To: Design team
Subject: Kick-off, folding mini quadcopter with two cameras

Our gift and hobby retailers want a small camera drone for beginners, one that goes into a coat pocket and films both ahead and straight down. The kind of product is a folding quadcopter with four rotors. The handset (2.4 GHz) and the phone app (Wi-Fi) come from other teams.

Needs and limits:
- Volume: 500,000 a year.
- Folded for the pocket: no more than 140 x 95 x 60 mm, over everything that sticks out.
- Mass ready to fly: no more than 150 g. No payload.
- Hover: 18 W from a nominal 3.7 V supply, for 0.115 h (6.9 minutes) on a charge.
- Lift on a full charge: at least 1.5 times its weight, for gusts and flips.
- Arms: opened and folded by hand without tools. They must stay open by themselves at full throttle.
- Cameras: 720p each. The user aims the forward view by hand, from level to at least 45 degrees down, and it stays where it is put. The downward view is fixed.
- Battery: changed without tools, and impossible to insert the wrong way round. It charges from an ordinary micro USB cable (IEC 62680, socket mouth 7.5 x 2.5 mm) at 5 V and up to 0.5 A.
- The pilot must be able to tell nose from tail by light at dusk.
- Use: indoors and in calm, dry air outdoors, 0 to 40 °C. Rain is excluded.
- Cost: no more than 12 US dollars ex works with battery, without handset and packing.

Layout, materials, processes and suppliers are open. Please show what each choice does for flight time, folded size and cost, and say plainly where a target is missed or still needs a test.

The designer's answer:

**Lift, watts and the size of the rotors**

I start with mass, because everything hangs on it. My nominal figure is 110 g, but a tally of the pieces comes to about 126 g, so I size the drive for 126 g. Each rotor then carries 0.126 x 9.81 / 4 = 0.31 N in hover, and needs 0.46 N for the 1.5 margin.

The 18 W limit sets the disc. Ideal hover power is √(T³ / 2ρA) per rotor. For 110 mm rotors that is 1.14 W each, 4.6 W for four, so a quarter of the battery's power has to reach the air. Small 55 mm rotors straight on the motor shafts would be simpler, but they double the ideal figure to 9.1 W and would need half of the battery's power to reach the air. Small brushed motors don't manage that. I take 110 mm.

Brushless motors could turn such rotors directly, but each needs a three-phase driver. The 12 dollar limit decides against them: a brushed coreless motor needs one MOSFET and a diode. I choose an 8.5 x 20 mm can, 53,000 rpm free at 3.7 V. Its torque constant is 3.7 V / 5,550 rad/s = 0.67 mN m/A. I estimate 3.8 mN m per rotor in hover, which would take 5.7 A directly, against the motor's 2.8 A limit. So it needs a gear.

Ten teeth on 46 give 4.6 to 1. At 2.6 A the rotor gets 2.6 x 0.67 x 4.6 = 8.0 mN m, or 6.4 after about a fifth is lost in gear and bearings. I estimate 0.51 N of thrust there, at 7,500 rpm. The motor then turns at 34,500 rpm, which takes 2.4 V plus about 0.9 V across its winding. A full cell under 11 A should still give 3.6 V.

**Where the motor goes**

An upright motor with a spur gear is the usual answer. On the low rear arms, though, a 20 mm can with its 5 mm shaft would reach from the arm's top, 19.5 mm above the front legs' tips, to 5.5 mm below them. Lifting the aircraft to suit, with a cover under the motor, takes its 52 mm height to almost 59 mm, against a limit of 60. I lay the motor in the arm instead and drive a crown gear. The pod is then 13.5 mm high, and the rotor's draught passes six vents over the can.

The rotor shaft is 2 mm steel, ground to 1.96 mm where it runs in two stock sintered bronze bushes. Thrust pulls the crown gear's hub up against the lower bush, so the same face sets the depth of mesh. Pinion and crown are pressed on until the shafts bottom in blind bores, which needs no gauge. The pinion is nylon and the crown acetal, an unlike pair that runs well with a dab of grease. Blades swing freely on posts and straighten as the rotor spins. They give way in a knock and tuck in for the pocket.

**Four arms past one body**

Each arm is 75 mm from hinge to rotor. Folded on one level, front and rear arms would lie side by side, and another 20 mm pod on each side takes the width to about 125 mm. So the front pair sits 22.5 mm above the rear pair, and the arms overlap. The front pods need legs, 30 mm long; the rear ones only need short feet.

Folded width is set by the tucked rear blades. The rotor axis lies 31.8 mm out, the blade's pivot 4.2 mm further and its edge 7.3 mm beyond, less 0.9 mm for its lean: 42.4 mm a side, 85 mm in all. Length is 124 mm from nose to battery grip. The price is a tight pass: the rear hub screw's top is at 29.6 mm and the open front arm's underside at 30 mm.

A full-throttle rotor bends its hinge with 0.51 x 75 = 38 N mm. I hold each arm's hinge at both ends, with a pivot in the canopy above and one in the lower body below, 9.6 mm apart between centres, so each sees 4 N. The upper pivot is hollow, and the two motor leads rise through it and only twist. Each rotor turns the way its arm folds, so its 6.4 N mm reaction pushes the arm onto the open stop. One sprung bump per arm, cut free in the lower body's shelf, holds both ends of the swing. I estimate 28 N mm to break it out.

**Cell, boards and cameras**

18 W for 0.115 h at 3.7 V is 0.56 Ah. A 650 mAh pouch cell, 25 x 42 x 7.5 mm, covers that, and its 20 C rating allows 13 A against an 11 A peak. A loose pouch on a plug would be cheaper, but it could be damaged in changing. I put the cell in a cartridge that slides in at the tail, with a push catch and two chamfered lower edges that match filled corners of the tunnel. The charger and micro USB socket travel in the cartridge, so a spare can charge during a flight. Two gold-plated bronze leaves under the flight board press on brass plates.

The flight board, with the 2.4 GHz radio, lies over the battery, and the video board, with Wi-Fi, in the belly. A ribbon runs from each camera, and a spare loop of the video lead in the nose lets the belly come off for service. The front camera turns on two pins of the belly cover. A plain pin fit would loosen with wear, so two greased O-rings give the friction, and fingers stop the camera level and 60 degrees down. Two white lamps shine through a blue polycarbonate band at the nose.

**Moulding half a million**

At this volume steel moulds pay, and almost every shaped piece is a moulding: ABS for shells and arms, polypropylene for blades. Body shells are 1.1 mm thick, more round the battery tunnel, and arm walls 1.0 mm, with about a degree of draft. Only the lower body needs slides, for the battery tunnel and two side vents. Arm shells are handed, but their covers are symmetrical, so one leg cover and one rear cover serve both sides. A notched band on each pod leaves a seat for a clip-on guard. Bare rotors can cut a beginner, so four guards must come with the aircraft, taken off only to fold it; at the 1.5 margin 4 x 0.51 N lifts 138 g, which leaves them 12 g at most, and nothing for the motor cut-off's voltage drop.

Each arm is built and closed as a unit. Belly and flight board are screwed to the lower body, the arms stand in their lower bearings, the plugs go in, and the canopy closes over the upper pivots with four screws. The cartridge goes in last.

**Check against the brief**

- Folded size: met in the slip-on sleeve that comes in the box. Bare, it is 124 x 85 x 52 mm with the blades tucked in by hand, but missed once one swings out. They swing freely, so nothing on the aircraft holds them there. The sleeve does: 1 mm polypropylene sheet, die cut, folded and welded, and closed at the nose. With 1 mm of play it is 124 + 2 = 126 mm long, 85 + 4 = 89 mm wide and 52 + 4 = 56 mm high, against 140 x 95 x 60 mm. Whether the blades slide in without catching is to be tested.
- Mass: to be weighed. The tally gives 126 g, or 138 g with guards, which is only 8% under the limit.
- Hover power and time: missed with 12 g of guards, and to be tested. Without them I expect 5.2 A at about 3.4 V, 18 W; 0.115 h then uses 0.60 of the 0.65 Ah. With them it takes about 20 W and 0.68 Ah. With walls already near 1 mm I can't count on saving 12 g elsewhere, so before release lighter parts and more efficient rotors or motors must together win back those 2 W.
- Lift: missed with 12 g of guards, and to be tested. 4 x 0.51 / 1.24 = 1.65 on a full cell, or 1.5 with 12 g of guards, before the motor cut-off's 0.06 V. That costs 0.06 / (2.4 + 2 x 0.9) = 1.4% of the speed and so about 3% of the thrust, which leaves 1.60 and 1.46; the gain that hover needs must cover that too. Without guards I expect just over 1.4 at half charge and just over 1.3 at 3.7 V, so flips belong early in a flight.
- Arms by hand, open at full throttle: met by layout for staying open, as each rotor's 6.4 N mm presses its arm onto the stop. Folding takes about 28 / 75 = 0.4 N at the pod, which is to be tested, but play in the hinges can use up the 0.4 mm pass under the front arms. Before release that play must be added up, and the rear hub caps and screws lowered to suit.
- Cameras: met, 720p modules, 60 degrees of tilt against 45, and the downward one glued in place. Whether the tilt holds is to be tested.
- Battery: met for tool-free change, by the thumb catch, and for one-way entry: the 3 mm corners stop it upside down and the collar stops it back to front. The cartridge has a mouth for the USB socket; charging is to be tested. It must come out to charge.
- Nose light: lamps fitted; visibility at dusk to be tested.
- Handset and app: both radio links are provided for; their range is to be tested.
- 0 to 40 °C: to be tested, above all the pinion's press fit, which alone carries the drive. Vents are open, as rain is excluded.
- Volume: every piece suits moulding, stamping, die cutting, cold heading, board making or stock supply at 500,000 a year.
- Cost: not costed, so the 12 dollars aren't shown. Parts, moulds and assembly, with guards and sleeve, must be priced before release. Brushed motors, shared covers and moulds mostly without slides serve it.

Some trade-offs remain. I expect a push of 8 to 15 N on a pod to make an arm or its stop yield; that is many times the thrust but less than a hand can give. This stays open: the necks and stops must be made stronger, or the arm must slip past its stop unharmed. The rear arms must fold first, because the front legs come to rest where the open rear arms stand. Brushes wear, so the motors' life is to be tested and the retailers asked how many flights they expect. Pulling the battery is the only hard disconnect, and with a MOSFET failed short that puts a hand beside a running rotor. So the power button, 49 mm from the nearest rotor's edge, must also cut all four motors, through a further MOSFET in their common supply on the flight board. The circuit doesn't have it yet, and the button only wakes the controller; it must be added before release. The button's contact is to hold that MOSFET off directly, and the controller then to keep it off until the next start. At 6 milliohms it drops 10.4 x 0.006 = 0.06 V at full throttle. Whether it stops a motor whose own MOSFET has failed short is to be tested.

The guards are still missing from the model that follows, and must be in before release. Still to be worked out are a ring that stays off the blades when knocked, at 3 g a guard, its way past the canopy, and a clip that holds in a crash yet comes off by hand. The sleeve isn't drawn either, as it fits only the folded aircraft and the model has its arms open. The model also still has the present parts, rotors and motors, without the lighter or more efficient ones that hover needs.

design.py (build123d, millimetres) builds the pieces and their assembly, and ends with product, the parts list, where each made piece names the folder of its shop programs. Its other words: bodies: what moves as one, the first standing still; joins: how the copies of a body hold; joints: a tree, each at 0 in the pose drawn; stops: copies that meet at the end of a range; couples: gears, screws, belts and cables; followers: pushed along until they touch; cables: drawn only; order: each copy with the way it comes from, and how far; show: about six seconds of the product at work; bends: pressed aside as the other moves; limbs: a latch, tab or flap that bends as part of its piece; yearly: how many are made in a year; spec: the ratings, loads, sizes and flows of such a product; drives: what moves each axis; tools: tool points with their payload; balances: it walks, flies, swims or balances; tolerances: datums, sizes and fits that matter, by piece. Part 1 of 3:

FILE: design.py
"""Folding dual-camera mini quadcopter, arms open and level as it flies. The nose points to -y, its left side to +x."""

import functools
import math

from build123d import *


# Mouldings
WALL = 1.1  # body shells
THIN = 1.0  # arms and belly cover
COVER = 1.15  # arm covers and camera halves
DRAFT = 1.0
BORE_DRAFT = 0.6
PLAY = 0.25  # moulded running fits, on the diameter
GRIP = 0.05  # moulded press fits, on the diameter
SMALL_SCREW, SMALL_PILOT, SMALL_CLEAR = 1.4, 1.1, 1.6  # thread-forming screws
BODY_SCREW, BODY_PILOT, BODY_CLEAR = 1.7, 1.35, 1.9

# Skeleton
ROTOR_X = 85
ROTOR_D = 110
ARM_LENGTH = 75
FRONT_Y, FRONT_Z, FRONT_ANGLE, FRONT_FOLD = -62, 36, -30, 112  # rotor, height of the motor's axis, arm's heading, swing
REAR_Y, REAR_Z, REAR_ANGLE, REAR_FOLD = 82.5, 13.5, 32, -114
ROTOR_POSE = {"front left": 45, "front right": 148, "rear left": 135, "rear right": 46}

# Arm: x runs outward from the rotor's axis, z from the motor's axis
ARM_HALF_W, ARM_HALF_H, ARM_EDGE_R = 5.7, 6, 0.5
ARM_RIM = COVER - ARM_HALF_H
NECK_R, NECK_LOW, NECK_TOP = 4.5, -2, 4.5
STEP_OUTER, STEP_INNER = 16.5, 21.5  # slanted step from neck to beam, measured from the hinge
FRONT_RAMP, REAR_RAMP = (16, 20), (21, 25.5)  # where the underside drops from neck to beam
PIVOT_D, PIVOT_BORE, PIVOT_H = 5, 3, 2.5  # hollow upper pivot
LEAD_D, LEAD_SLOT, LEAD_SLOT_ANGLE = 0.8, 1.2, 40  # the motor's leads are laid into the pivot through a slot, clear of the line of thrust
PIN_D, PIN_BORE, PIN_H, PIN_BOSS_D = 3.6, 1.6, 3.7, 5.7  # lower pivot, long enough to hold the arm up while the body is open
POD_R, POD_TOP, POD_RING_R, POD_DISH_R, POD_BLEND_R = 10.1, 7.5, 9, 5.3, 4
VENT_D, VENT_X, VENT_PITCH = 2.9, -19, (5, 4.2)
EAR_X, EAR_Y, EAR_D, EAR_TOP, EAR_POST_D, EAR_POST_TOP = -12, 7, 4.2, -2.5, 3.2, 3.5
EARS = [(EAR_X, EAR_Y), (EAR_X, -EAR_Y)]
MID_SCREW, END_SCREW, END_BOSS_D, RECESS_D = (-40, 0), (9.7, 0), 3, 3  # sunk flush in the cover
COVER_TOP = ARM_RIM + COVER  # top of the cover's screw pads and spigots
OUTLET_X, OUTLET_D = (-13.5, -24), 2.4  # the rotor's draught leaves here after it has cooled the motor
FOOT_D, FOOT_H = 6.8, 3.5  # under the rear pods
CLIP_R, CLIP_BLEND_ANGLE, CLIP_TOP = 12.2, 64, 0.7  # the guard's seat, a band that blends into the pod
CLIP_NOTCH = (11.3, 3.4, -2.5)  # its back, half width and floor; it is open upward
CLIP_RIB_ANGLE, CLIP_RIB_D, CLIP_RIB_TOP = 28, 2.6, 4.2
KNUCKLE_PAD = (1.6, 23, 2.4)  # thicker walls along the neck: from and to along the arm, half width left free
SADDLE_X = (-16.5, -26.5)
TOWER_D, TOWER_LOW = 6.4, -0.4
LEG_TOP, LEG_TIP = (-0.8, 4.5, 5.6), (-2.1, 2.3, 3.2)  # centre along the arm, half sizes along and across it
LEG_TIP_R = 0.8

# Rotor drive
MOTOR_D, MOTOR_L, MOTOR_NOSE, MOTOR_SHAFT, MOTOR_REACH, MOTOR_X = 8.5, 20, 3, 1, 5, -10.1
MODULE, PINION_TEETH, CROWN_TEETH, PRESSURE, SHIFT, BACKLASH = 0.3, 10, 46, 20, 0.3, 0.1
PINION_X, PINION_L = -8.1, 3.8  # pinion and crown gear are pressed on until the shafts bottom in their blind bores
PINION_BORE, PINION_BAND = MOTOR_SHAFT - GRIP, (-0.04, 0.02)  # the usual bore for a plain 1 mm motor shaft, and its limits
CROWN_RADII, CROWN_TIP, CROWN_ROOT, CROWN_WEB = (6.7, 7.2, 7.8), -1.33, -2, 0.9
CROWN_HUB_D, CROWN_HUB_LOW = 4.2, -5.7
BUSH_BORE, BUSH_D, BUSH_L, BUSH_FLANGE_D, BUSH_FLANGE = 2, 4, 2.5, 5, 0.5  # stock flanged bush, 2 x 4 x 3
THRUST_GAP, END_PLAY = 0.02, 0.15  # drawn as in flight, with the gear drawn up to its bush, so the play leaves the mesh as it is
SHAFT_WIRE, SHAFT_D, SHAFT_TOP, SHAFT_HEAD_D, SHAFT_HEAD = 2, 1.96, 10.4, 2.8, 0.7  # the hub is moulded round the head
SHAFT_END_D, SHAFT_STEP, SHAFT_LOW = 1.8, -0.6, -4.9  # the knurled end passes the bushes without touching
PAD_SIZE = (3.4, 6, 0.75)  # rubber pad that presses the motor into its saddles
RATIO = CROWN_TEETH / PINION_TEETH
CROWN_HUB_TOP = TOWER_LOW - BUSH_FLANGE - THRUST_GAP

# Rotor
HUB_LOW = ARM_HALF_H + BUSH_FLANGE + END_PLAY
HUB_DECK, CAP_LOW, CAP_SEAT, CAP_TOP = 11.2, 13.8, 14.9, 16
HUB_PLATE, CAP_PLATE = (17, 7.4), (18, 8.6)
HUB_SLEEVE_D, HUB_POST_D, BLADE_POST_D, BLADE_PIVOT = 4.8, 3.6, 2.6, 5.5
BLADE_EYE_D, BLADE_EYE_H, BLADE_NECK = 6, 2.3, 4.4
BLADE_Z = (HUB_DECK + CAP_LOW) / 2
BLADE_SWING = 180 - math.degrees(math.asin((HUB_POST_D + BLADE_NECK) / 2 / BLADE_PIVOT))
BLADE_ROOT, BLADE_LAND = 7.5, 0.7  # blunt edges
# From root to tip at even steps: chord, pitch angle, thickness, camber, drop of the middle
BLADE_ROWS = [(4.2, 0, 2.0, 0, 0), (10.6, 25, 1.3, 0.6, 0.3), (14.8, 27, 1.0, 1.0, 0.4), (16, 24, 1.0, 1.1, 0.4), (16, 22, 0.9, 1.1, 0.3), (15, 19, 0.9, 1.0, 0.2), (12.6, 17, 0.9, 0.8, 0.1), (7, 14, 0.8, 0.3, 0)]

# Body
SEAM = FRONT_Z + NECK_LOW - 0.1  # top of the front shelf
SHELF = 1.3
LUG_FLOOR = REAR_Z + NECK_LOW - 0.1  # top of the rear shelf
KEEL = LUG_FLOOR - SHELF
DECK = 25.8  # roof of the battery tunnel
FRONT_SOCKET, REAR_SOCKET = FRONT_Z + NECK_TOP + 0.1, REAR_Z + NECK_TOP + 0.1
WAIST, WAIST_Y, SPLIT_Y, TAIL_Y = 17.4, -0.6, 23, 55
NOSE_R, NOSE_CENTRE, NOSE_LEAN = 47, -15, 3
# Canopy sections: y, height of the channel, half width at the crease, width and step of the crease's facet, half width, fall of the shoulder
CANOPY_ROWS = [(-64, 43.0, 10.3, 4, 0.3, 20.0, 6.5), (-51, 46.2, 11.7, 2.8, 0.8, 25.9, 6.8), (-38, 47.6, 12.6, 2.2, 1.0, 29.6, 6.5), (-25, 47.9, 13.1, 2, 1.1, 31.0, 6.0),
               (-12, 47.7, 13.4, 2, 1.1, 30.0, 5.5), (1, 47.1, 13.4, 2, 1.1, 26.5, 4.5), (14, 46.3, 13.2, 2, 1.1, 23.0, 4.0), (27, 45.3, 12.9, 2, 1.1, 21.5, 3.5),
               (40, 43.9, 12.5, 2, 1.1, 20.5, 3.5), (53, 41.9, 12.1, 2, 1.1, 20.0, 3.5), (66, 39.4, 11.7, 2, 1.1, 19.5, 3.5)]
CANOPY_PLAN = [(40, -70), (40, -17.7), (WAIST, WAIST_Y), (WAIST, 41), (14.2, 60)]
TAIL_TOP = (50.5, 42.5)
CHEEK_END = -36.6
CHEEK_RIM = [(23.5, -55.7), (26.1, -49), (28.0, -43), (29.5, CHEEK_END)]  # the seam along the side of the nose, at the height of the eyes
LUG = [(12, SPLIT_Y + 0.4), (17, SPLIT_Y + 0.4), (20, 24.5), (30, 31.5), (28.3, 43), (19.5, 54.2), (12, 54.2)]
LUG_ROOF = ((WAIST, 28.7), (30, 26.2))
GILLS, GILL_DEPTH = ((8.5, 47.7), (19, 47.0), (29.5, 46.1)), 1.6  # y and height of the shoulder there
GILL_PLAN = [(13.9, -1.3), (20, 3.2), (20, 7.2), (13.9, 1.3)]
EYE_X, EYE_Z, EYE_W, EYE_H, BRIDGE_H, NOSE_LIP = 16.5, 39.2, 12, 8, 3, 1.05
BUTTON_Y, BUTTON_D, BUTTON_TOP, BUTTON_SEAT = -2, 9, 47.3, 45.6
BUTTON_FLOAT = 0.4  # between flange and seat, so that no sum of tolerances holds the switch down
BUTTON_FLANGE = BUTTON_SEAT - BUTTON_FLOAT
KEEPER_TOP, KEEPER_HOLE = 43.6, 3.4  # a tongue of the status window keeps the button in the loose canopy
MARK_Y, MARK_PITCH, MARK_COUNT, MARK_SIZE, MARK_SLANT, MARK_SEAT, MARK_TOP = 22.4, 2.7, 4, (3.2, 1.4), 20, 44.0, 45.9
FRONT_BOSS, REAR_BOSS, BOSS_D = (19.5, -44), (18.9, 50.7), 3.8
DETENT_TOP_R, DETENT_H, DETENT_SLOPE, NECK_CHAMFER = 0.8, 1.05, 35, 0.5
DETENT_PRESS = 0.5  # the tongue is drawn as moulded; at either stop the neck holds it down by this much, less 0.2 of play, at 4.5 N a mm
HINGE_FLOOR = 1.8  # thickness of the shelves that bear the lower pivots and form the detents' tongues
SHELF_PLAN = [(12, CHEEK_END - 1), (26, CHEEK_END - 1), (28.6, -34.5), (28.6, -11.3), (25, -9.4), (21, -8.7), (12, -8.7)]
FRONT_SLIT = [(31, -24.3), (23.35, -24.3), (23.35, -15.5), (22, -14), (19.5, -14)]  # the slits free the tongues
REAR_SLIT, SLIT_W = [(31, 42.7), (24.7, 42.7), (24.7, 34.5), (23, 32.5), (20, 32)], 1
FRONT_STOPS, REAR_STOPS = ((-3.5, 11.5, 1.3), (13.2, 14.6, 3.3), 6), ((-3.6, 4.8, 2.0), (16.4, 19.5, 3.3), 6.4)  # open and folded stop (from and to along the arm, depth) and their height
REAR_BRACE = (11.5, 1.5, 4.2)  # the rear open stop runs on behind the neck, braced to the tail's wall: reach along the arm, wall and height
FRONT_FORK, REAR_FORK, FORK_SIZE = (14.1, 44.7, 46.8), (13.9, 26.9, 29), (1.2, 2.5)  # they pinch the motor leads in line with the sockets' slits: x, floor of the slot, top; thickness and half width
LIGHT_RIBS = ((8.8, 10.3), (11.3, 12.8))  # behind and before the light board
FLANK_VENT, FLANK_VENT_D = (21, 18), 2  # y and z
CHIN_HOLE = (-12.4, -27.6, -5.4, -19.8)  # passes the video lead's plug
BUTTRESSES = ((10.2, 11.5, 3.4), (5.2, 6.4, 6.5))  # from the front open stop to the cheek's wall
TUNNEL_Y, TUNNEL_HALF_W, TUNNEL_LOW, TUNNEL_TOP, TUNNEL_DRAFT = -16.5, 14.2, 11.85, 24.05, 0.5  # at its front end
TUNNEL_KEY = 3  # its lower corners are filled, so the cartridge enters one way up only
CHIN_Y, CHIN_Z = -32.4, 19.5
KEEL_HALF_W, TAIL_HALF_W, ROOM_HALF_W = 15.65, 16.4, 14.1
NOSE_UNDERSIDE = [(CHIN_Y, CHIN_Z), (-35.6, 27.5), (-48, 28), (-52.4, SEAM - 0.6)]  # y and z
DECK_WINDOWS = ((1.4, -14.5, 7.6, 4), (-7.6, -14.5, -1.4, 4), (-12.5, 7, 12.5, 27), (-12.5, 34, 12.5, 51))
BELLY_LOW, BELLY_HALF_W, BELLY_Y, BELLY_EDGE_R = 4, 15, (-28, 14), 0.6
BELLY_VENT_Y, BELLY_VENT, BELLY_VENT_PITCH, BELLY_VENTS = -12, (20, 1.3), 2.8, 5
BELLY_POST_TOP, BELLY_POSTS = 6.4, ((10.5, -13), (10.5, 9.5))
DOWN_CAMERA_Y = 7.5

# Front camera: y and z from its tilt axis
CAMERA_Y, CAMERA_Z, CAMERA_TILT = -43, 16.4, 60
CAMERA_HALF_W, CAMERA_HALF_H, CAMERA_FACE, CAMERA_NECK, CAMERA_SHOULDER, CAMERA_BACK = 8.8, 6.1, -8.6, -7, -5.2, 5
BARREL_D, BARREL_X, FORK_D, FORK_X, FORK_PIN_D = 9, 12.6, 8.6, 16.4, 4
CAMERA_SCREW, CAMERA_SCREW_SEAT = (5.7, 2.2), -1.2
RING_X, RING_CORD, RING_SQUEEZE = 10.4, 1.5, 0.16  # greased O-rings on the fork's pins give the tilt its friction
FINGER_X, FINGER_Y, TAB_END, TAB_T = (4, 8.4), 7, 8.4, 1.6  # tilt stops
RIBBON_W = 6  # the ribbons widen only at their ends
MODULE_SIDE, MODULE_BASE, LENS_D, MODULE_H = 7.6, 2.4, 6, 5.2

# Battery
PACK_WALL, PACK_GAP = 1.05, 0.2
PACK_Y, PACK_HALF_W = TUNNEL_Y + 0.5, TUNNEL_HALF_W - PACK_GAP
PACK_LOW, PACK_TOP = TUNNEL_LOW + PACK_GAP, TUNNEL_TOP - PACK_GAP
PACK_RIM = PACK_TOP - PACK_WALL
PACK_KEY = TUNNEL_KEY - 0.6 * PACK_GAP
CELL_SIZE, CELL_Y = (25, 42, 7.5), 29  # 752540, with its protection board
CATCH_Y, CATCH_ROOT, CATCH_HALF_W, CATCH_BARB, CATCH_LIFT = 52, 38, 4, 0.8, 4.5
CATCH_T, CATCH_SPINE = (2.4, 1.6), 16  # the tongue's thickness at its root and at the barb, and its run-out in the floor; 3.3 N on the thumb piece frees it
THUMB_Y, THUMB_LOW = (56.6, 60), 9.2
COLLAR_HALF_W, COLLAR_Y = 16, (TAIL_Y + 0.1, TAIL_Y + 1.3)
GRIP_Y, GRIP_RIB_Y, GRIP_RIB = 62, (58, 60.2), (1.1, 0.8)  # the end that stands out of the tail; width and height of its ribs
HOOK_Y, HOOK_W, HOOK_T, HOOK_BARB, HOOK_SEAT = (2.8, 52.8), 4, 0.9, 0.45, 17.6  # the lid snaps under ledges of the tray
GUIDE_X, GUIDE_PLAY = (8, 10), 0.15  # pads that centre the cartridge in the tunnel's flared mouth
PACK_VENT, PACK_VENT_PITCH, PACK_VENTS = (9, 1.3), 3, 5  # under the charger; its lamp shows through them
FLOOR_WINDOWS = ((7.5, -15, 12), (10.5, -9.5, 6), (CATCH_HALF_W + 0.5, CATCH_Y - 3.5, CATCH_Y + 0.15))  # inside the belly, and for the catch

# Boards
FLIGHT_Z, FLIGHT_T, FLIGHT_HALF_W, FLIGHT_Y = 30, 0.8, 13.5, (-30, 35.5)
FLIGHT_POSTS = ((10.5, -13), (10.5, 30.5))
MOTOR_SOCKETS = ((9.2, -20.5), (9.2, 22.5))
LIGHT_SOCKET, VIDEO_SOCKET = (7.5, -27), (-4.5, -27)
BAROMETER, FLIGHT_AERIAL = (-8.5, 14.2), (-4.8, 33.6)
VIDEO_T, VIDEO_HALF_W, VIDEO_Y = 0.8, 13, (-25.5, 2)
VIDEO_RESTS = ((9, -23.5), (8, 0.5))
VIDEO_INLET, FRONT_RIBBON, DOWN_RIBBON, VIDEO_AERIAL = (-10.6, -21.6), (0, -21.3), (0, -1), (11.3, -1)
RIBBON_MOUTH = 3.75  # both ribbon sockets open toward the nose
LIGHT_T, LIGHT_SIZE, LIGHT_Y, LIGHT_PADS, LAMP_PITCH = 0.8, (39, 6), -53.8, 2, 2.54
CHARGE_T, CHARGE_SIZE, CHARGE_Y, CELL_PADS, THERMISTOR_PAD = 0.8, (25.4, 13.4), -8.1, (2.5, -4.6), (-9.6, -3.6)
SOLDER_ROOM = 1  # between the charge board's back and the lid
CHARGE_BACK = PACK_RIM - SOLDER_ROOM
PLATE_SIZE, PLATE_Y, PLATE_CORNER = (5.5, 7, 0.3), 2.6, 0.5  # contact plates, on the charge board's back
PLATE_TOP = CHARGE_BACK + PLATE_SIZE[2]
WIRE_HOLE, LEG_HOLE, CELL_HOLE, MOTOR_PITCH = 0.7, 0.9, 1.2, 2
CONTACT_X, CONTACT_W, CONTACT_T, CONTACT_FOOT, CONTACT_FREE = 4.5, 5, 0.35, (2.5, 6.5), 5.5  # drawn as it sits; it is bent CONTACT_FREE degrees further: 1.3 mm and 2.6 N at its tip
CONTACT_SLIT = (0.6, 7)  # parts the tip into two fingers: width, and length along the leaf
CONTACT_LEG_W, CONTACT_LEG_H, CONTACT_HEEL, CONTACT_HOLE = 0.9, 2.2, 0.45, 1.6
CONTACT_BEND_R, CONTACT_SLOPE, CONTACT_TIP_TURN, CONTACT_TIP = 1.05, 30, 63, 1.5
MOTOR_PLUG, LIGHT_PLUG, VIDEO_PLUG = (6, 4.6, 5.5), (4.4, 3.4, 4.2), (6.9, 3.4, 4.2)  # upright sockets: 2 poles at 2 mm, 2 and 4 poles at 1.25 mm
SWITCH_W, SWITCH_H, SWITCH_BODY_H, SWITCH_BUTTON, SWITCH_TRAVEL = 6, 5, 3.5, 3.5, 0.25
FOAM_D, FOAM_T, FOAM_RING_BORE, FOAM_RING_T, PAD_CORNER = 9.6, 3, 3.6, 1.5, 0.8  # a ring of tape round the barometer carries the foam clear of its port
BOARD_TOP = FLIGHT_Z + FLIGHT_T
CONTACT_LEG_Y = CONTACT_FOOT[1] + CONTACT_HEEL + 0.85

LOW = (Align.CENTER, Align.CENTER, Align.MIN)
HIGH = (Align.CENTER, Align.CENTER, Align.MAX)
CUT, KEEP = Mode.SUBTRACT, Mode.INTERSECT


def tan(angle):
    return math.tan(math.radians(angle))


def polar(r, angle, about=(0, 0)):
    return about[0] + r * math.cos(math.radians(angle)), about[1] + r * math.sin(math.radians(angle))


FRONT_HINGE = polar(-ARM_LENGTH, FRONT_ANGLE, (ROTOR_X, FRONT_Y))
REAR_HINGE = polar(-ARM_LENGTH, REAR_ANGLE, (ROTOR_X, REAR_Y))
# One bump lies halfway along each swing, so that its flank bears on the neck at both ends
DETENT_ASIDE = NECK_R - NECK_CHAMFER + DETENT_TOP_R + (DETENT_H - DETENT_PRESS - (FRONT_Z + NECK_LOW - SEAM)) / tan(DETENT_SLOPE)
FRONT_DETENT, REAR_DETENT = (polar(DETENT_ASIDE / math.sin(math.radians(abs(fold) / 2)), heading + fold / 2, hinge)
                             for hinge, heading, fold in ((FRONT_HINGE, FRONT_ANGLE, FRONT_FOLD), (REAR_HINGE, REAR_ANGLE, REAR_FOLD)))


def beside(hinge, heading, points):
    """Points given along and across an arm, in the body's plan."""
    return [polar(across, heading + 90, polar(along, heading, hinge)) for along, across in points]


def rect(x0, y0, x1, y1):
    return [(x0, y0), (x1, y0), (x1, y1), (x0, y1)]


def both(half):
    """A closed outline from its +x half."""
    return [*half, *((-x, y) for x, y in reversed(half))]


def pair(*points):
    return [(side * x, *rest) for x, *rest in points for side in (1, -1)]


def flip(points, side):
    return [(side * x, y) for x, y in points]


def inset(points, by):
    """An outline moved inward, with mitred corners."""
    corners = [Vector(*p) for p in points]
    sense = math.copysign(1, sum(a.cross(b).Z for a, b in zip(corners, corners[1:] + corners[:1])))
    moved = []
    for a, b, c in zip(corners[-1:] + corners[:-1], corners, corners[1:] + corners[:1]):
        m, n = (Vector(-d.Y, d.X).normalized() * sense for d in (b - a, c - b))
        p = b + (m + n) * (by / (1 + m.dot(n)))
        moved.append((p.X, p.Y))
    return moved


def prism(points, root, tip, draft=DRAFT, plane=Plane.XY):
    """An outline at the level root, drawn out to the level tip and narrowing on the way."""
    ends = ((points, root), (inset(points, abs(tip - root) * tan(draft)), tip))
    return Solid.make_loft([plane * Wire.make_polygon([(x, y, z) for x, y in outline]) for outline, z in ends], ruled=True)


def across_x(profile, x0, x1):
    """A side profile (y, z) drawn across the body."""
    return prism(profile, x0, x1, 0, Plane.YZ)


def across_y(profile, half):
    """A profile (x, z) drawn to both sides."""
    return prism(profile, -half, half, 0, Plane.XZ)


def post(at, d, root, tip, draft=DRAFT):
    """A round boss or core pin, d across at the level root."""
    plane, height = Plane((at[0], at[1], root), z_dir=(0, 0, math.copysign(1, tip - root))), abs(tip - root)
    return Solid.make_cone(d / 2, d / 2 - height * tan(draft), height, plane) if draft else Solid.make_cylinder(d / 2, height, plane)


def turned(profile, at=(0, 0)):
    """A profile (r, z) revolved about an upright axis."""
    return Solid.revolve(Face(Wire.make_polygon([(at[0] + r, at[1], z) for r, z in profile])), 360, Axis((*at, 0), (0, 0, 1)))


def bore(at, d, mouth, end, lead=0.3):
    """A hole with a lead-in at its mouth."""
    way = math.copysign(1, end - mouth)
    return turned([(0, mouth - way * 0.1), (d / 2 + lead + 0.1, mouth - way * 0.1), (d / 2, mouth + way * lead), (d / 2, end), (0, end)], at)


def pilot(at, d, mouth, end):
    """A drafted pilot hole for a thread-forming screw, d across at half its depth."""
    way, taper = math.copysign(1, end - mouth), abs(end - mouth) / 2 * tan(BORE_DRAFT)
    return turned([(0, mouth - way * 0.1), (d / 2 + taper + 0.25, mouth - way * 0.1), (d / 2 + taper, mouth + way * 0.15), (d / 2 - taper, end), (0, end)], at)


def peg(at, d, root, tip, lead=0.3):
    """A pin with a lead-in at its tip."""
    way = math.copysign(1, tip - root)
    return turned([(0, root), (d / 2, root), (d / 2, tip - way * lead), (d / 2 - lead, tip), (0, tip)], at)


def canopy_section(row, wall):
    """The canopy across one row: sunken channel, crease, full shoulder and drafted side."""
    y, top, crease, facet, step, half, fall = row
    top, crease, half = top - wall, crease + 0.3 * wall, half - wall
    edge, ridge = Vector(crease - facet, y, top - 0.2), Vector(crease, y, top - 0.2 + step)
    knee, foot = Vector(half, y, SEAM - 1), Vector(half + 0.3, y, 16 - wall)
    shoulder = [ridge, ridge + Vector(0.62 * (half - ridge.X), 0, -0.1), Vector(half - 0.25, y, ridge.Z - 0.35 * fall), Vector(half - 0.15, y, ridge.Z - fall), knee]
    other = lambda p: Vector(-p.X, p.Y, p.Z)
    return Wire([Edge.make_line(other(foot), foot), Edge.make_line(foot, knee), Edge.make_bezier(*shoulder[::-1]), Edge.make_line(ridge, edge),
                 Edge.make_spline([edge, Vector(0, y, top), other(edge)]), Edge.make_line(other(edge), other(ridge)),
                 Edge.make_bezier(*map(other, shoulder)), Edge.make_line(other(knee), other(foot))])


def nose_cone(wall, high=56):
    """All that lies behind the curved face of the nose."""
    radius = lambda z: NOSE_R - wall - (z - EYE_Z) * tan(NOSE_LEAN)
    return turned([(0, 10), (radius(10), 10), (radius(high), high), (0, high)], (0, NOSE_CENTRE))


@functools.cache
def canopy_body(wall):
    """The canopy as one solid; with a wall, the room inside it."""
    with BuildPart() as body:
        add(Solid.make_loft([canopy_section(row, wall) for row in CANOPY_ROWS]))
        add(prism(rect(-45, -75, 45, -30), 12, 54, 0).cut(nose_cone(wall)), mode=CUT)
        add(prism(inset(both(CANOPY_PLAN), wall - (SEAM - 12) * tan(BORE_DRAFT)), 12, 54, BORE_DRAFT), mode=KEEP)
        lean = (TAIL_Y - TAIL_TOP[0]) / (TAIL_TOP[1] - DECK)
        add(across_x([(TAIL_Y - wall + 0.2, 10), (80, 10), (80, 55), (TAIL_Y - wall - lean * (55 - DECK), 55), (TAIL_Y - wall - 0.2, DECK + 1)], -30, 30), mode=CUT)
        (x0, z0), (x1, z1) = LUG_ROOF
        roof = lambda x: z0 - wall + (z1 - z0) * (x - x0) / (x1 - x0)
        lug = prism(inset(LUG, wall), REAR_SOCKET - 1 - wall, 32) & across_y([(10, 10), (35, 10), (35, roof(35)), (10, roof(10))], 70)
        add([lug, mirror_x(lug)])
        for y, z in GILLS:
            gill = prism(inset([(x, y + dy) for x, dy in GILL_PLAN], -wall), z - GILL_DEPTH - wall, 52, -8)
            add([gill, mirror_x(gill)], mode=CUT)
    return body.part


def mirror_x(shape):
    return shape.mirror(Plane.YZ)


def under_canopy():
    """All that lies below the canopy's stepped rim."""
    pocket = across_x([(CHEEK_END, SEAM - 1), (CHEEK_END, FRONT_SOCKET), (-26, FRONT_SOCKET), (-13, FRONT_Z + ARM_HALF_H + 0.3), (-0.3, FRONT_Z + ARM_HALF_H + 0.3), (0.1, SEAM - 1)], 15.8, 90)
    steps = [(-120, -40), (120, -40), (120, REAR_SOCKET), (SPLIT_Y + 0.35, REAR_SOCKET), (SPLIT_Y + 0.15, SEAM), (CHEEK_END + 1, SEAM), (CHEEK_END + 1, EYE_Z), (-120, EYE_Z)]
    return [across_x(steps, -90, 90), prism(rect(-TAIL_HALF_W - 0.2, 20, TAIL_HALF_W + 0.2, 120), DECK, -40, -BORE_DRAFT), pocket, mirror_x(pocket)]


def band_outline(grow):
    """The nose band seen from the front: two eyes and the bridge between them."""
    a, b, waist = EYE_W / 2 + grow, EYE_H / 2 + grow, BRIDGE_H / 2 + grow
    edges = []
    for sx, sz in ((1, 1), (1, -1), (-1, 1), (-1, -1)):
        at = lambda x, z: Vector(sx * x, 0, EYE_Z + sz * z)
        edges += [Edge.make_bezier(at(0, waist), at(9, waist), at(EYE_X - 6, b), at(EYE_X, b)), Edge.make_bezier(at(EYE_X, b), at(EYE_X + 0.55 * a, b), at(EYE_X + a, 0.55 * b), at(EYE_X + a, 0))]
    return Wire(edges)


def band_prism(grow, front, back):
    """The band's outline drawn along y."""
    return Solid.extrude(Pos(0, front, 0) * Face(band_outline(grow)), (0, back - front, 0))


def cheeks(wall):
    """The lower half of the nose, tucked in under the eyes; with a wall, the room inside it."""
    depth, rings = EYE_Z - (SEAM - SHELF), []
    for k in range(4):
        t = (k / 3) if not wall else (k / 3) * (depth - SHELF + 0.3) / depth - 0.3 / depth
        tuck = lambda a, b, power: a * t + b * abs(t) ** power + wall * math.hypot(1, (a + b * power * abs(t) ** (power - 1)) / depth)
        middle, eye, side, z = tuck(0.45, 5.4, 2), tuck(0.6, 2.3, 3), tuck(0.6, 2.6, 2), EYE_Z - t * depth
        face = [(x, NOSE_CENTRE - math.sqrt(NOSE_R ** 2 - x * x) + back, z) for x, back in ((0, middle), (7.5, (middle + eye) / 2), (15.5, eye))]
        flank = [(x - side, y, z) for x, y in CHEEK_RIM[1:-1]] + [(CHEEK_RIM[-1][0] - side + 0.2 * wall, CHEEK_END + wall, z)]
        corner = (CHEEK_RIM[0][0] - 0.9 * side, CHEEK_RIM[0][1] + 0.6 * eye, z)
        other = lambda points: [(-x, y, z) for x, y, z in points]
        rings.append(Wire([Edge.make_spline([*other([corner, *face[:0:-1]]), *face, corner]), Edge.make_spline([corner, *flank]),
                           Edge.make_line(flank[-1], other(flank)[-1]), Edge.make_spline(other([corner, *flank])[::-1])]))
    return Solid.make_loft(rings)


def band_window():
    """The notches in which canopy and lower body trap the nose band."""
    return band_prism(0, -66, -52).cut(nose_cone(WALL + 1.6))


def nose_lip():
    """The rim that frames the band from below."""
    face = turned([(0, SEAM - SHELF), (NOSE_R + 0.15, SEAM - SHELF), (NOSE_R + 0.3, EYE_Z), (0, EYE_Z)], (0, NOSE_CENTRE))
    return (band_prism(NOSE_LIP, -66, -52) & face).cut(nose_cone(WALL + 1.2))


def mark_places():
    return [Location((0, MARK_Y + (k - (MARK_COUNT - 1) / 2) * MARK_PITCH), MARK_SLANT) for k in range(MARK_COUNT)]


@functools.cache
def make_canopy():
    room, inside = canopy_body(WALL), canopy_body(WALL / 2)
    with BuildPart() as canopy:
        add(canopy_body(0))
        add(room, mode=CUT)
        add(under_canopy(), mode=CUT)
        # Sockets for the arms' upper pivots, slit toward the middle for the motor leads
        for hinge, rim, roof in ((FRONT_HINGE, FRONT_SOCKET, 52), (REAR_HINGE, REAR_SOCKET, 30)):
            socket = post(hinge, PIVOT_D + PLAY + 2 * THIN, rim, roof, -DRAFT).cut(bore(hinge, PIVOT_D + PLAY, rim, rim + 3), post(hinge, PIVOT_D + PLAY, rim + 3, roof + 1, BORE_DRAFT),
                                                                                   prism(rect(hinge[0] - 5, hinge[1] - 1.2, hinge[0], hinge[1] + 1.2), rim - 1, roof + 1, BORE_DRAFT))
            if hinge is REAR_HINGE:  # tied to the lug's wall
                socket += prism(beside(hinge, 38, rect(3, -2.4, 5.1, 2.4)), rim, roof, -BORE_DRAFT)
            socket = socket & inside
            add([socket, mirror_x(socket)])
        # Screw bosses
        for at, foot, roof in ((FRONT_BOSS, SEAM, 52), (REAR_BOSS, LUG_FLOOR, 30)):
            boss = post(at, BOSS_D, foot, roof, -BORE_DRAFT)
            boss = (boss & inside).fuse(boss & prism(rect(0, -60, 40, 60), foot - 1, foot + 7, 0)).clean()
            add([boss, mirror_x(boss)])
            add([pilot(p, BODY_PILOT, foot, foot + 9) for p in pair(at)], mode=CUT)
        # Seats of the power button and the status window
        add([post((0, BUTTON_Y), BUTTON_D + 3, BUTTON_SEAT, 49) & inside, prism(rect(-3.2, MARK_Y - 7, 3.2, MARK_Y + 7), MARK_SEAT, 48) & inside])
        add(post((0, BUTTON_Y), BUTTON_D + PLAY, BUTTON_SEAT - 1, 50, 0), mode=CUT)
        with BuildSketch(Plane.XY.offset(MARK_SEAT - 1)):
            with Locations(*mark_places()):
                Rectangle(*MARK_SIZE)
        extrude(amount=5, mode=CUT)
        add(band_window(), mode=CUT)
    return canopy.part


def make_nose_band():
    lamp = Plane((EYE_X, LIGHT_Y, EYE_Z), x_dir=(1, 0, 0), z_dir=(0, -1, 0))
    with BuildPart() as band:
        add(band_prism(-PLAY / 2, -66, -52) & nose_cone(-0.3))
        add(nose_cone(WALL + 0.3), mode=CUT)
        # The flange behind the bridge keeps it from falling out forward
        add(prism(rect(-8, EYE_Z, 8, EYE_Z + 2.7), 56, 64, 0, Plane.XZ) & nose_cone(WALL + 0.02).cut(nose_cone(WALL + 1.1)))
        split(bisect_by=Plane.YZ)
        add(lamp * post((0, 0), 5.4, 1, 6, -DRAFT) & nose_cone(0.5))
        add(lamp * turned([(0, 0), (1.6, 0), (1.6, 3.7), (2.1, 3.8), (3.6, 7.2), (0, 7.2)]), mode=CUT)  # the lamp's hole and reflector
        mirror(about=Plane.YZ)
    return band.part


def make_power_button():
    stem_low = BOARD_TOP + SWITCH_H
    with BuildPart() as button:
        add(turned([(0, stem_low), (1.3, stem_low), (1.45, BUTTON_TOP - 1.2), (BUTTON_D / 2 - 1.1, BUTTON_TOP - 1.2), (BUTTON_D / 2 - 1, BUTTON_FLANGE - 1), (BUTTON_D / 2 + 1.1, BUTTON_FLANGE - 1),
                    (BUTTON_D / 2 + 1.1, BUTTON_FLANGE), (BUTTON_D / 2, BUTTON_FLANGE), (BUTTON_D / 2, BUTTON_TOP - 0.4), (BUTTON_D / 2 - 0.4, BUTTON_TOP), (0, BUTTON_TOP)]))
        with BuildSketch(Plane.XY.offset(BUTTON_TOP)):  # the sunken ring and bar that the finger feels for
            Circle(2.9)
            Circle(2.1, mode=CUT)
            with Locations((0, -2.5)):
                Rectangle(2.6, 3, mode=CUT)
            with Locations((0, -1.3)):
                Rectangle(0.8, 3.6)
        extrude(amount=-0.25, mode=CUT)
    return button.part


def make_status_window():
    with BuildPart() as window:
        with Locations((0, MARK_Y, MARK_SEAT)):
            Box(5.6, 13, COVER, align=HIGH)
        with BuildSketch(Plane.XY.offset(MARK_SEAT)):
            with Locations(*mark_places()):
                Rectangle(MARK_SIZE[0] - 0.2, MARK_SIZE[1] - 0.2)
        extrude(amount=MARK_TOP - MARK_SEAT)
        chamfer(window.edges().group_by(Axis.Z)[-1], 0.2)
        add(post((0, MARK_Y), 2.4, MARK_SEAT - COVER, BOARD_TOP + 3))  # light pipe down to the lamp
        with BuildSketch(Plane.XY.offset(KEEPER_TOP)):  # the button's keeper
            Polygon(*rect(-2, BUTTON_Y, 2, MARK_Y - 5.5), align=None)
            with Locations((0, BUTTON_Y)):
                Circle(BUTTON_D / 2 + 0.5)
                Circle(KEEPER_HOLE / 2, mode=CUT)
        extrude(amount=-THIN)
    return window.part


def chassis_room():
    """The room over the battery deck and in the chin."""
    profile = [(SPLIT_Y + 4, DECK), (TUNNEL_Y - WALL, DECK), (TUNNEL_Y - WALL - 0.2, CHIN_Z + SHELF), (CHIN_Y + 0.8, CHIN_Z + SHELF), (-34.8, 28.6), (-47.5, 29.1), (-51.4, SEAM), (-51.6, 45), (SPLIT_Y + 4, 45)]
    return across_x(profile, -20, 20) & prism(rect(-ROOM_HALF_W, -60, ROOM_HALF_W, 40), CHIN_Z, 46, -BORE_DRAFT)


def tunnel(end=TAIL_Y + 1):
    """The battery tunnel, drafted for a slide that leaves at the tail."""
    section = both([(TUNNEL_HALF_W - TUNNEL_KEY, TUNNEL_LOW), (TUNNEL_HALF_W, TUNNEL_LOW + TUNNEL_KEY), (TUNNEL_HALF_W, TUNNEL_TOP)])
    return prism(section, -TUNNEL_Y, -end, -TUNNEL_DRAFT, Plane.XZ)


def flank_vent(side, reach=TAIL_HALF_W):
    return Plane((0, *FLANK_VENT), z_dir=(side, 0, 0)) * post((0, 0), FLANK_VENT_D, TUNNEL_HALF_W, reach, -DRAFT)


def lead_fork(hinge, fork, foot):
    (x, floor, top), (thick, half) = fork, FORK_SIZE
    return prism(rect(x, hinge[1] - half, x + thick, hinge[1] + half), foot, top, BORE_DRAFT).cut(across_x(
        [(hinge[1] + y, z) for y, z in both([(LEAD_D, floor), (LEAD_D + 0.02, top - 0.4), (LEAD_D + 0.4, top + 0.1)])], x - 1, x + 2))


def rear_brace():
    """The outer end of the rear open stop, the strut that ties it to the tail's wall, and the floor between them."""
    (reach, wall, high), face, back = REAR_BRACE, NECK_R + 0.02, LUG[-1][1]
    root, tip = beside(REAR_HINGE, REAR_ANGLE, [(0, face), (reach, face)])
    end = lambda y: (tip[0] - (y - tip[1]) * tan(REAR_ANGLE), y)
    strut = [(ROOM_HALF_W, back - wall), end(back - wall), end(back), (ROOM_HALF_W, back)]
    ribs = [prism(plan, LUG_FLOOR, LUG_FLOOR + high, BORE_DRAFT) for plan in (beside(REAR_HINGE, REAR_ANGLE, rect(0, face, reach, face + wall)), strut)]
    return [prism([root, tip, *strut[2:]], LUG_FLOOR - HINGE_FLOOR, LUG_FLOOR, 0), *ribs]


@functools.cache
def make_lower_body():
    keel = [(SPLIT_Y, KEEL), (TUNNEL_Y - WALL, KEEL), (TUNNEL_Y - WALL - 0.3, CHIN_Z), *NOSE_UNDERSIDE, (SPLIT_Y, SEAM - 0.6)]
    with BuildPart() as body:
        # One side's shelves, hinge bearings, stops and detents
        add([prism(rect(0, CHEEK_END - 1, WAIST - 0.3, SPLIT_Y), SEAM - SHELF, SEAM, 0), prism(SHELF_PLAN, SEAM - HINGE_FLOOR, SEAM, 0), prism(LUG, LUG_FLOOR - HINGE_FLOOR, LUG_FLOOR, 0)])
        add(prism(rect(13, -30, 15.45, -0.5), SEAM - 0.5, FRONT_SOCKET, BORE_DRAFT))  # back of the front pocket
        add(rear_brace())
        for hinge, heading, fold, floor, (opened, folded, high) in ((FRONT_HINGE, FRONT_ANGLE, FRONT_FOLD, SEAM, FRONT_STOPS), (REAR_HINGE, REAR_ANGLE, REAR_FOLD, LUG_FLOOR, REAR_STOPS)):
            within = prism(LUG if fold < 0 else rect(0, -60, 40, 0), floor, floor + high, BORE_DRAFT)
            for (start, end, depth), angle, way in ((opened, heading, -math.copysign(1, fold)), (folded, heading + fold, math.copysign(1, fold))):
                add(prism(beside(hinge, angle, rect(start, way * (NECK_R + 0.02), end, way * (NECK_R + 0.02 + depth))), floor, floor + high, BORE_DRAFT) & within)
            add(post(hinge, PIN_BOSS_D, floor - HINGE_FLOOR, floor - PIN_H - 0.1, 0))
            add(bore(hinge, PIN_D + PLAY, floor, floor - PIN_H - 1), mode=CUT)
        for start, end, depth in BUTTRESSES:
            add(prism(beside(FRONT_HINGE, FRONT_ANGLE, rect(start, -NECK_R - 0.5, end, -NECK_R - depth)), SEAM, EYE_Z - 0.1, BORE_DRAFT))
        for plan, slit, at, floor in ((SHELF_PLAN, FRONT_SLIT, FRONT_DETENT, SEAM), (LUG, REAR_SLIT, REAR_DETENT, LUG_FLOOR)):
            bump = turned([(0, floor), (DETENT_TOP_R + DETENT_H / tan(DETENT_SLOPE), floor), (DETENT_TOP_R, floor + DETENT_H), (0, floor + DETENT_H)], at)
            add(bump & prism(plan, floor, floor + DETENT_H, 0))
            with BuildSketch(Plane.XY.offset(floor + DETENT_H)):
                for a, b in zip(slit, slit[1:]):
                    SlotCenterPoint((Vector(a) + Vector(b)) / 2, b, SLIT_W)
            extrude(amount=-HINGE_FLOOR - DETENT_H, mode=CUT)
        add(post(FRONT_BOSS, BOSS_D + 2.4, SEAM, SEAM + 1))  # ring that pilots the canopy's boss
        (x0, x1), (x2, x3) = LIGHT_RIBS  # the light board's slot, and the ledge on which it stands
        add([prism(rect(x0, LIGHT_Y + LIGHT_T, x1, LIGHT_Y + 2.2), SEAM, EYE_Z + 2.5, BORE_DRAFT), prism(rect(x2, LIGHT_Y - 1.5, x3, LIGHT_Y - 0.05), SEAM, EYE_Z, BORE_DRAFT),
             prism(rect(x0, LIGHT_Y - 1, x2 + 0.5, LIGHT_Y + 1), SEAM, EYE_Z - LIGHT_SIZE[1] / 2, 0)])
        mirror(about=Plane.YZ)
        # Nose, keel, chin and battery tunnel
        add(cheeks(0).fuse(nose_lip()).cut(cheeks(WALL), band_window()))
        add(across_x(keel, -20, 20) & prism(rect(-KEEL_HALF_W, -60, KEEL_HALF_W, 40), KEEL - 1, SEAM, -BORE_DRAFT))
        add(prism(rect(-TAIL_HALF_W, SPLIT_Y - 0.1, TAIL_HALF_W, TAIL_Y), KEEL, DECK, BORE_DRAFT))
        add([chassis_room(), tunnel(), flank_vent(1), flank_vent(-1)], mode=CUT)
        for fork in (lead_fork(FRONT_HINGE, FRONT_FORK, FRONT_SOCKET), lead_fork(REAR_HINGE, REAR_FORK, DECK)):
            add([fork, mirror_x(fork)])
        for at, floor in ((FRONT_BOSS, SEAM), (REAR_BOSS, LUG_FLOOR)):
            add([post(p, BOSS_D + PLAY, floor, floor + 7, -DRAFT) for p in pair(at)], mode=CUT)
            add([post(p, BODY_CLEAR, floor + 1, floor - HINGE_FLOOR, 0) for p in pair(at)], mode=CUT)
        # Windows in deck and floor, the catch's window and the video lead's hole
        add([prism(rect(*window), TUNNEL_TOP - 0.5, DECK + 1, -DRAFT) for window in DECK_WINDOWS], mode=CUT)
        add([prism(rect(-half, y0, half, y1), TUNNEL_LOW + 0.5, KEEL - 1, -DRAFT) for half, y0, y1 in FLOOR_WINDOWS], mode=CUT)
        add(prism(rect(*CHIN_HOLE), CHIN_Z + 2, CHIN_Z - 1, -DRAFT), mode=CUT)
        # Posts for the flight board and the belly cover, and the rib that backs the power switch
        add(prism(rect(-0.7, TUNNEL_Y, 0.7, DECK_WINDOWS[0][3] + 2), DECK, FLIGHT_Z, BORE_DRAFT))
        for at in pair(*FLIGHT_POSTS):
            add(post(at, 3.6, DECK, FLIGHT_Z))
            add(pilot(at, SMALL_PILOT, FLIGHT_Z, DECK), mode=CUT)
        for at, foot in zip(pair(*BELLY_POSTS), [BELLY_POST_TOP + VIDEO_T] * 2 + [BELLY_POST_TOP] * 2):
            add(post(at, 3.4, KEEL, foot))
            add(pilot(at, SMALL_PILOT, foot, KEEL + 0.8), mode=CUT)
    return body.part


def belly_body(wall):
    """The belly cover as one solid; with a wall, the room inside it."""
    ring = lambda half, front, rear, z: Wire.make_polygon([(x, y, z) for x, y in inset(both([(half - 2.5, front), (half, front + 2.5), (half, rear - 1.5), (half - 1.5, rear)]), wall)])
    low = ring(BELLY_HALF_W, BELLY_Y[0] - 0.28 * wall, BELLY_Y[1], BELLY_LOW + wall)
    tub = Solid.make_loft([low, ring(BELLY_HALF_W + 0.4, CHIN_Y - 0.28 * wall, BELLY_Y[1] + 0.4, CHIN_Z + wall)], ruled=True)
    return tub.fillet(BELLY_EDGE_R - 0.2 * wall, tub.edges().group_by(Axis.Z)[0])


def ribbon_notch():
    # The way into the belly for the front camera's ribbon
    return prism(rect(-RIBBON_W / 2 - 0.5, CHIN_Y - 1, RIBBON_W / 2 + 0.5, BELLY_Y[0]), CAMERA_Z - 2, CHIN_Z + 1, -2)


def over_belly():
    """All that lies above the belly cover's stepped rim."""
    return across_x([(60, KEEL), (TUNNEL_Y - WALL - 0.05, KEEL), (TUNNEL_Y - WALL - 0.35, CHIN_Z), (-90, CHIN_Z), (-90, 60), (60, 60)], -60, 60)


@functools.cache
def make_belly_cover():
    fork_in, finger_low = BARREL_X + 0.2, (CAMERA_BACK - FINGER_Y * math.cos(math.radians(CAMERA_TILT))) / math.sin(math.radians(CAMERA_TILT))
    with BuildPart() as belly:
        add(belly_body(0))
        for side in (1, -1):
            # The camera's fork: arm, knuckle, pivot pin, stop finger and the web that ties arm to finger
            add(prism(flip(rect(fork_in + 0.1, CAMERA_Y, fork_in + 2.35, BELLY_Y[0] + 0.5), side), CHIN_Z, CAMERA_Z - 4))
            axis = Plane((0, CAMERA_Y, CAMERA_Z), x_dir=(0, 1, 0), z_dir=(side, 0, 0))
            pin, tip = FORK_PIN_D / 2, RING_X - 1.6
            add(axis * turned([(0, tip), (pin - 0.3, tip), (pin, tip + 0.3), (pin, fork_in), (FORK_D / 2, fork_in + 0.2), (FORK_D / 2, FORK_X - 1.15),
                               (FORK_D / 2 - 0.7, FORK_X - 1.1), (FORK_D / 2 - 0.7, FORK_X - 0.6), (FORK_D / 2 - 1.1, FORK_X - 0.2), (0, FORK_X)]))
            finger = [(FINGER_Y, CHIN_Z - CAMERA_Z), (FINGER_Y, finger_low), (FINGER_Y + 1.2, finger_low - 0.4), (FINGER_Y + 5.5, -1.2), (FINGER_Y + 5.5, CHIN_Z - CAMERA_Z)]
            add(across_x([(CAMERA_Y + y, CAMERA_Z + z) for y, z in finger], side * FINGER_X[0], side * FINGER_X[1]))
            add(prism(flip([(fork_in + 1, CAMERA_Y + 4.8), (fork_in + 1, CHIN_Y + 3), (FINGER_X[1] - 0.1, CHIN_Y + 3), (FINGER_X[1] - 0.1, CAMERA_Y + FINGER_Y + 0.8), (CAMERA_HALF_W + 0.3, CAMERA_Y + FINGER_Y + 0.8), (fork_in - 2.5, CAMERA_Y + 4.8)], side), CHIN_Z, CHIN_Z - 1.6, 0))
        add([belly_body(THIN), over_belly(), ribbon_notch()], mode=CUT)
        # Corner gussets, rests for the video board, screw posts, the down camera's seat and the vents
        for side in (1, -1):
            add(prism(flip([(BELLY_HALF_W, CHIN_Y), (BELLY_HALF_W, BELLY_Y[0] + 1), (BELLY_HALF_W - 2, BELLY_Y[0] + 1), (BELLY_HALF_W - 4.4, CHIN_Y)], side), CHIN_Z, BELLY_LOW, 0) & belly_body(THIN / 2))
        add([post(at, 1.6, BELLY_LOW + 0.5, BELLY_POST_TOP) for at in pair(*VIDEO_RESTS)])
        for at in pair(*BELLY_POSTS):
            add(post(at, 5.2, BELLY_LOW + 0.5, BELLY_POST_TOP))
            add([post(at, 3.1, BELLY_LOW - 1, BELLY_POST_TOP - THIN), post(at, SMALL_CLEAR, BELLY_LOW, BELLY_POST_TOP + 1, 0)], mode=CUT)
        with BuildSketch(Plane.XY.offset(BELLY_LOW + THIN)):
            with Locations((0, DOWN_CAMERA_Y)):
                Circle(LENS_D / 2 + 1.1)
        extrude(amount=MODULE_H - MODULE_BASE - THIN + 0.1)
        add(bore((0, DOWN_CAMERA_Y), LENS_D + 0.2, BELLY_LOW + MODULE_H - MODULE_BASE + 0.1, BELLY_LOW - 1), mode=CUT)
        with BuildSketch(Plane.XY.offset(BELLY_LOW)):
            with Locations((0, BELLY_VENT_Y)):
                with GridLocations(BELLY_VENT_PITCH, 0, BELLY_VENTS, 1):
                    SlotOverall(*BELLY_VENT, rotation=90)
        extrude(amount=THIN, mode=CUT)
    return belly.part


def camera_outline(wall, neck):
    half = CAMERA_HALF_W - wall - THIN * neck
    return rect(-half, (CAMERA_NECK - wall if neck else CAMERA_SHOULDER + wall), half, CAMERA_BACK - wall)


def camera_body(wall, way):
    """The upper (way 1) or lower (way -1) half of the camera as one solid; with a wall, the room inside it."""
    with BuildPart() as half:
        for neck in (0, 1):
            add(prism(camera_outline(wall, neck), 0, way * (CAMERA_HALF_H - wall - THIN * neck), BORE_DRAFT))
        reach, r = BARREL_X - 3.7 * wall, BARREL_D / 2 - wall
        add(Plane.YZ * turned([(0, -reach), (r - 0.4, 0.15 - reach), (r, 0.6 - reach), (r, reach - 0.6), (r - 0.4, reach - 0.15), (0, reach)]))
        add(prism(rect(-20, -20, 20, 20), 0, -way * 10, 0), mode=CUT)
    return half.part


def camera_bearing():
    """The bore for the fork's pins, with the O-rings' grooves."""
    r, groove, half = (FORK_PIN_D + PLAY) / 2, FORK_PIN_D / 2 + RING_CORD - RING_SQUEEZE, 0.65 * RING_CORD
    side = [(r, RING_X - half), (groove, RING_X - half), (groove, RING_X + half), (r, RING_X + half), (r, FORK_X), (0, FORK_X)]
    return Plane.YZ * turned([*side, *((a, -b) for a, b in reversed(side))])


def ribbon_slot():
    # The way out of the camera for its ribbon
    return prism(rect(-RIBBON_W / 2 - 0.1, CAMERA_BACK - 2, RIBBON_W / 2 + 0.1, CAMERA_BACK + 1), 1, -1.2, 0)


def tab_outline(side):
    return flip(rect(FINGER_X[0], CAMERA_BACK - 0.5, FINGER_X[1], TAB_END), side)


def make_tilt_ring():
    with BuildPart() as ring:
        Torus((FORK_PIN_D + RING_CORD) / 2, RING_CORD / 2)
    return ring.part

def camera_half(way):
    with BuildPart() as half:
        add(camera_body(0, way))
        add(camera_body(COVER, way), mode=CUT)
        add(camera_bearing(), mode=CUT)
        floor = way * (CAMERA_HALF_H - THIN / 2)
        add(prism(rect(-3, CAMERA_FACE + MODULE_H + 0.6, 3, CAMERA_FACE + MODULE_H + 1.8), floor, way * 2, BORE_DRAFT))  # rib behind the camera module
        add([post(at, 3.6 if way > 0 else RECESS_D + 2 * THIN, floor, 0) for at in pair(CAMERA_SCREW)])
        if way > 0:
            add([pilot(at, SMALL_PILOT, 0, CAMERA_HALF_H - COVER) for at in pair(CAMERA_SCREW)], mode=CUT)
            for side in (1, -1):  # these tabs rest on the fingers when the camera is level
                add(prism(tab_outline(side), CHIN_Z - CAMERA_Z, CHIN_Z - CAMERA_Z + TAB_T, 0))
        else:
            add([post(at, RECESS_D, -CAMERA_HALF_H, CAMERA_SCREW_SEAT, BORE_DRAFT) for at in pair(CAMERA_SCREW)] + [post(at, SMALL_CLEAR, -2, 1, 0) for at in pair(CAMERA_SCREW)], mode=CUT)
            add(ribbon_slot(), mode=CUT)
    return half.part


def make_camera_top():
    return camera_half(1)


def make_camera_bottom():
    return camera_half(-1)


def make_camera_bezel():
    face = Plane.XZ.offset(-CAMERA_FACE)
    with BuildPart() as bezel:
        with BuildSketch(Plane.XZ.offset(-CAMERA_SHOULDER)):
            RectangleRounded(2 * CAMERA_HALF_W + 0.4, 2 * CAMERA_HALF_H + 0.4, 1.3)
        extrude(amount=CAMERA_SHOULDER - CAMERA_FACE, taper=DRAFT)
        with BuildSketch(Plane.XZ.offset(-CAMERA_SHOULDER)):
            Rectangle(2 * (CAMERA_HALF_W - THIN) + 0.15, 2 * (CAMERA_HALF_H - THIN) + 0.15)
        extrude(amount=CAMERA_SHOULDER - CAMERA_NECK, mode=CUT)
        with BuildSketch(face):  # sunken field round the lens ring
            RectangleRounded(2 * CAMERA_HALF_W - 3.6, 2 * CAMERA_HALF_H - 2.6, 0.9)
            Circle(LENS_D / 2 + 0.9, mode=CUT)
        extrude(amount=-0.55, mode=CUT)
        with BuildSketch(face):
            Circle((LENS_D + PLAY) / 2)
        extrude(amount=-3, mode=CUT)
    return bezel.part


def make_camera_module():
    """Bought; the lens looks along +z and its front lies on z = 0."""
    with BuildPart() as module:
        add(turned([(0, -0.3), (1, -0.4), (1.3, -0.7), (2.2, 0), (LENS_D / 2 - 0.2, 0), (LENS_D / 2, -0.2), (LENS_D / 2, -MODULE_H), (0, -MODULE_H)]))
        with Locations((0, 0, -MODULE_H)):
            Box(MODULE_SIDE, MODULE_SIDE, MODULE_BASE, align=LOW)
    return module.part


def underside(ramp, lift):
    """All that lies below an arm's underside, raised by lift."""
    start, end = (x - ARM_LENGTH + 0.4 * lift for x in ramp)
    return across_y([(-130, NECK_LOW + lift), (start, NECK_LOW + lift), (end, lift - ARM_HALF_H), (60, lift - ARM_HALF_H), (60, -80), (-130, -80)], 60)


def neck(wall):
    """The arm's neck and knuckle; with a wall, the room inside them."""
    def ring(z):
        r, x0, x1 = NECK_R - wall - (z - NECK_LOW) * tan(BORE_DRAFT), -ARM_LENGTH, -45
        return Wire([Edge.make_three_point_arc((x0, r, z), (x0 - r, 0, z), (x0, -r, z)), *Wire.make_polygon([(x0, -r, z), (x1, -r, z), (x1, r, z), (x0, r, z)], close=False).edges()])
    return Solid.make_loft([ring(-7), ring(NECK_TOP - wall)], ruled=True)


def arm_room():
    inner = POD_R - THIN
    pod = turned([(0, -7), (inner + 0.03, -7), (inner - 0.2, 5), (POD_RING_R - 0.9, 5), (POD_RING_R - 1.2, POD_TOP - WALL), (POD_DISH_R + 1.2, POD_TOP - WALL), (POD_DISH_R + 0.8, 5), (0, 5)])
    beam = prism(rect(STEP_INNER + 1.2 - ARM_LENGTH, THIN - ARM_HALF_W, MOTOR_X + 0.15, ARM_HALF_W - THIN), -7, ARM_HALF_H - THIN, BORE_DRAFT)
    return [pod, beam, neck(THIN)]


def saddle_slot(x0, x1, d, way):
    """A U-shaped seat for the motor, open downward (way -1) or upward (way 1)."""
    return Solid.make_cylinder(d / 2, x1 - x0, Plane.YZ.offset(x0)).fuse(across_x([(-d / 2, 0), (d / 2, 0), (d / 2 + 0.1, 8 * way), (-d / 2 - 0.1, 8 * way)], x0, x1))


def clip_outline(z):
    """The band at the pod's end, on which a guard clips, at the height z."""
    shrink = max(z - ARM_RIM, 0) * tan(DRAFT)
    at = lambda r, angle: (*polar(r - shrink, angle), z)
    sides = [at(CLIP_R, CLIP_RIB_ANGLE), at(POD_R - 0.3, CLIP_BLEND_ANGLE), at(POD_R - 0.3, -CLIP_BLEND_ANGLE), at(CLIP_R, -CLIP_RIB_ANGLE)]
    return Wire([Edge.make_three_point_arc(sides[-1], at(CLIP_R, 0), sides[0]), *Wire.make_polygon(sides, close=False).edges()])


def pod_blend(side, low, top, draft):
    """The fillet between the pod and one flank of the beam."""
    y = ARM_HALF_W + POD_BLEND_R
    x, reach = -math.sqrt((POD_R + POD_BLEND_R) ** 2 - y * y), (POD_R - 0.5) / (POD_R + POD_BLEND_R)
    corner = [(x, side * (ARM_HALF_W - 0.5)), (x, side * y), (x * reach, side * y * reach), (x * reach, side * (ARM_HALF_W - 0.5))]
    return prism(corner, low, top, 0).cut(post((x, side * y), 2 * POD_BLEND_R + 0.2, low, top + 1, -draft))


def end_tab(grow):
    """Outline of the cover's tab at the pod's end."""
    half = RECESS_D / 2 + 0.9 + grow
    return rect(END_SCREW[0] - half, -half, CLIP_R + 1, half)


def end_notch():
    return prism(end_tab(0.1), ARM_RIM - 1, COVER_TOP, 0)


def lead_slot(hand):
    slot = beside((-ARM_LENGTH, 0), 180 + hand * LEAD_SLOT_ANGLE, rect(0, -LEAD_SLOT / 2, NECK_R + 0.5, LEAD_SLOT / 2))
    return prism(slot, NECK_TOP + PIVOT_H, NECK_LOW, -BORE_DRAFT)
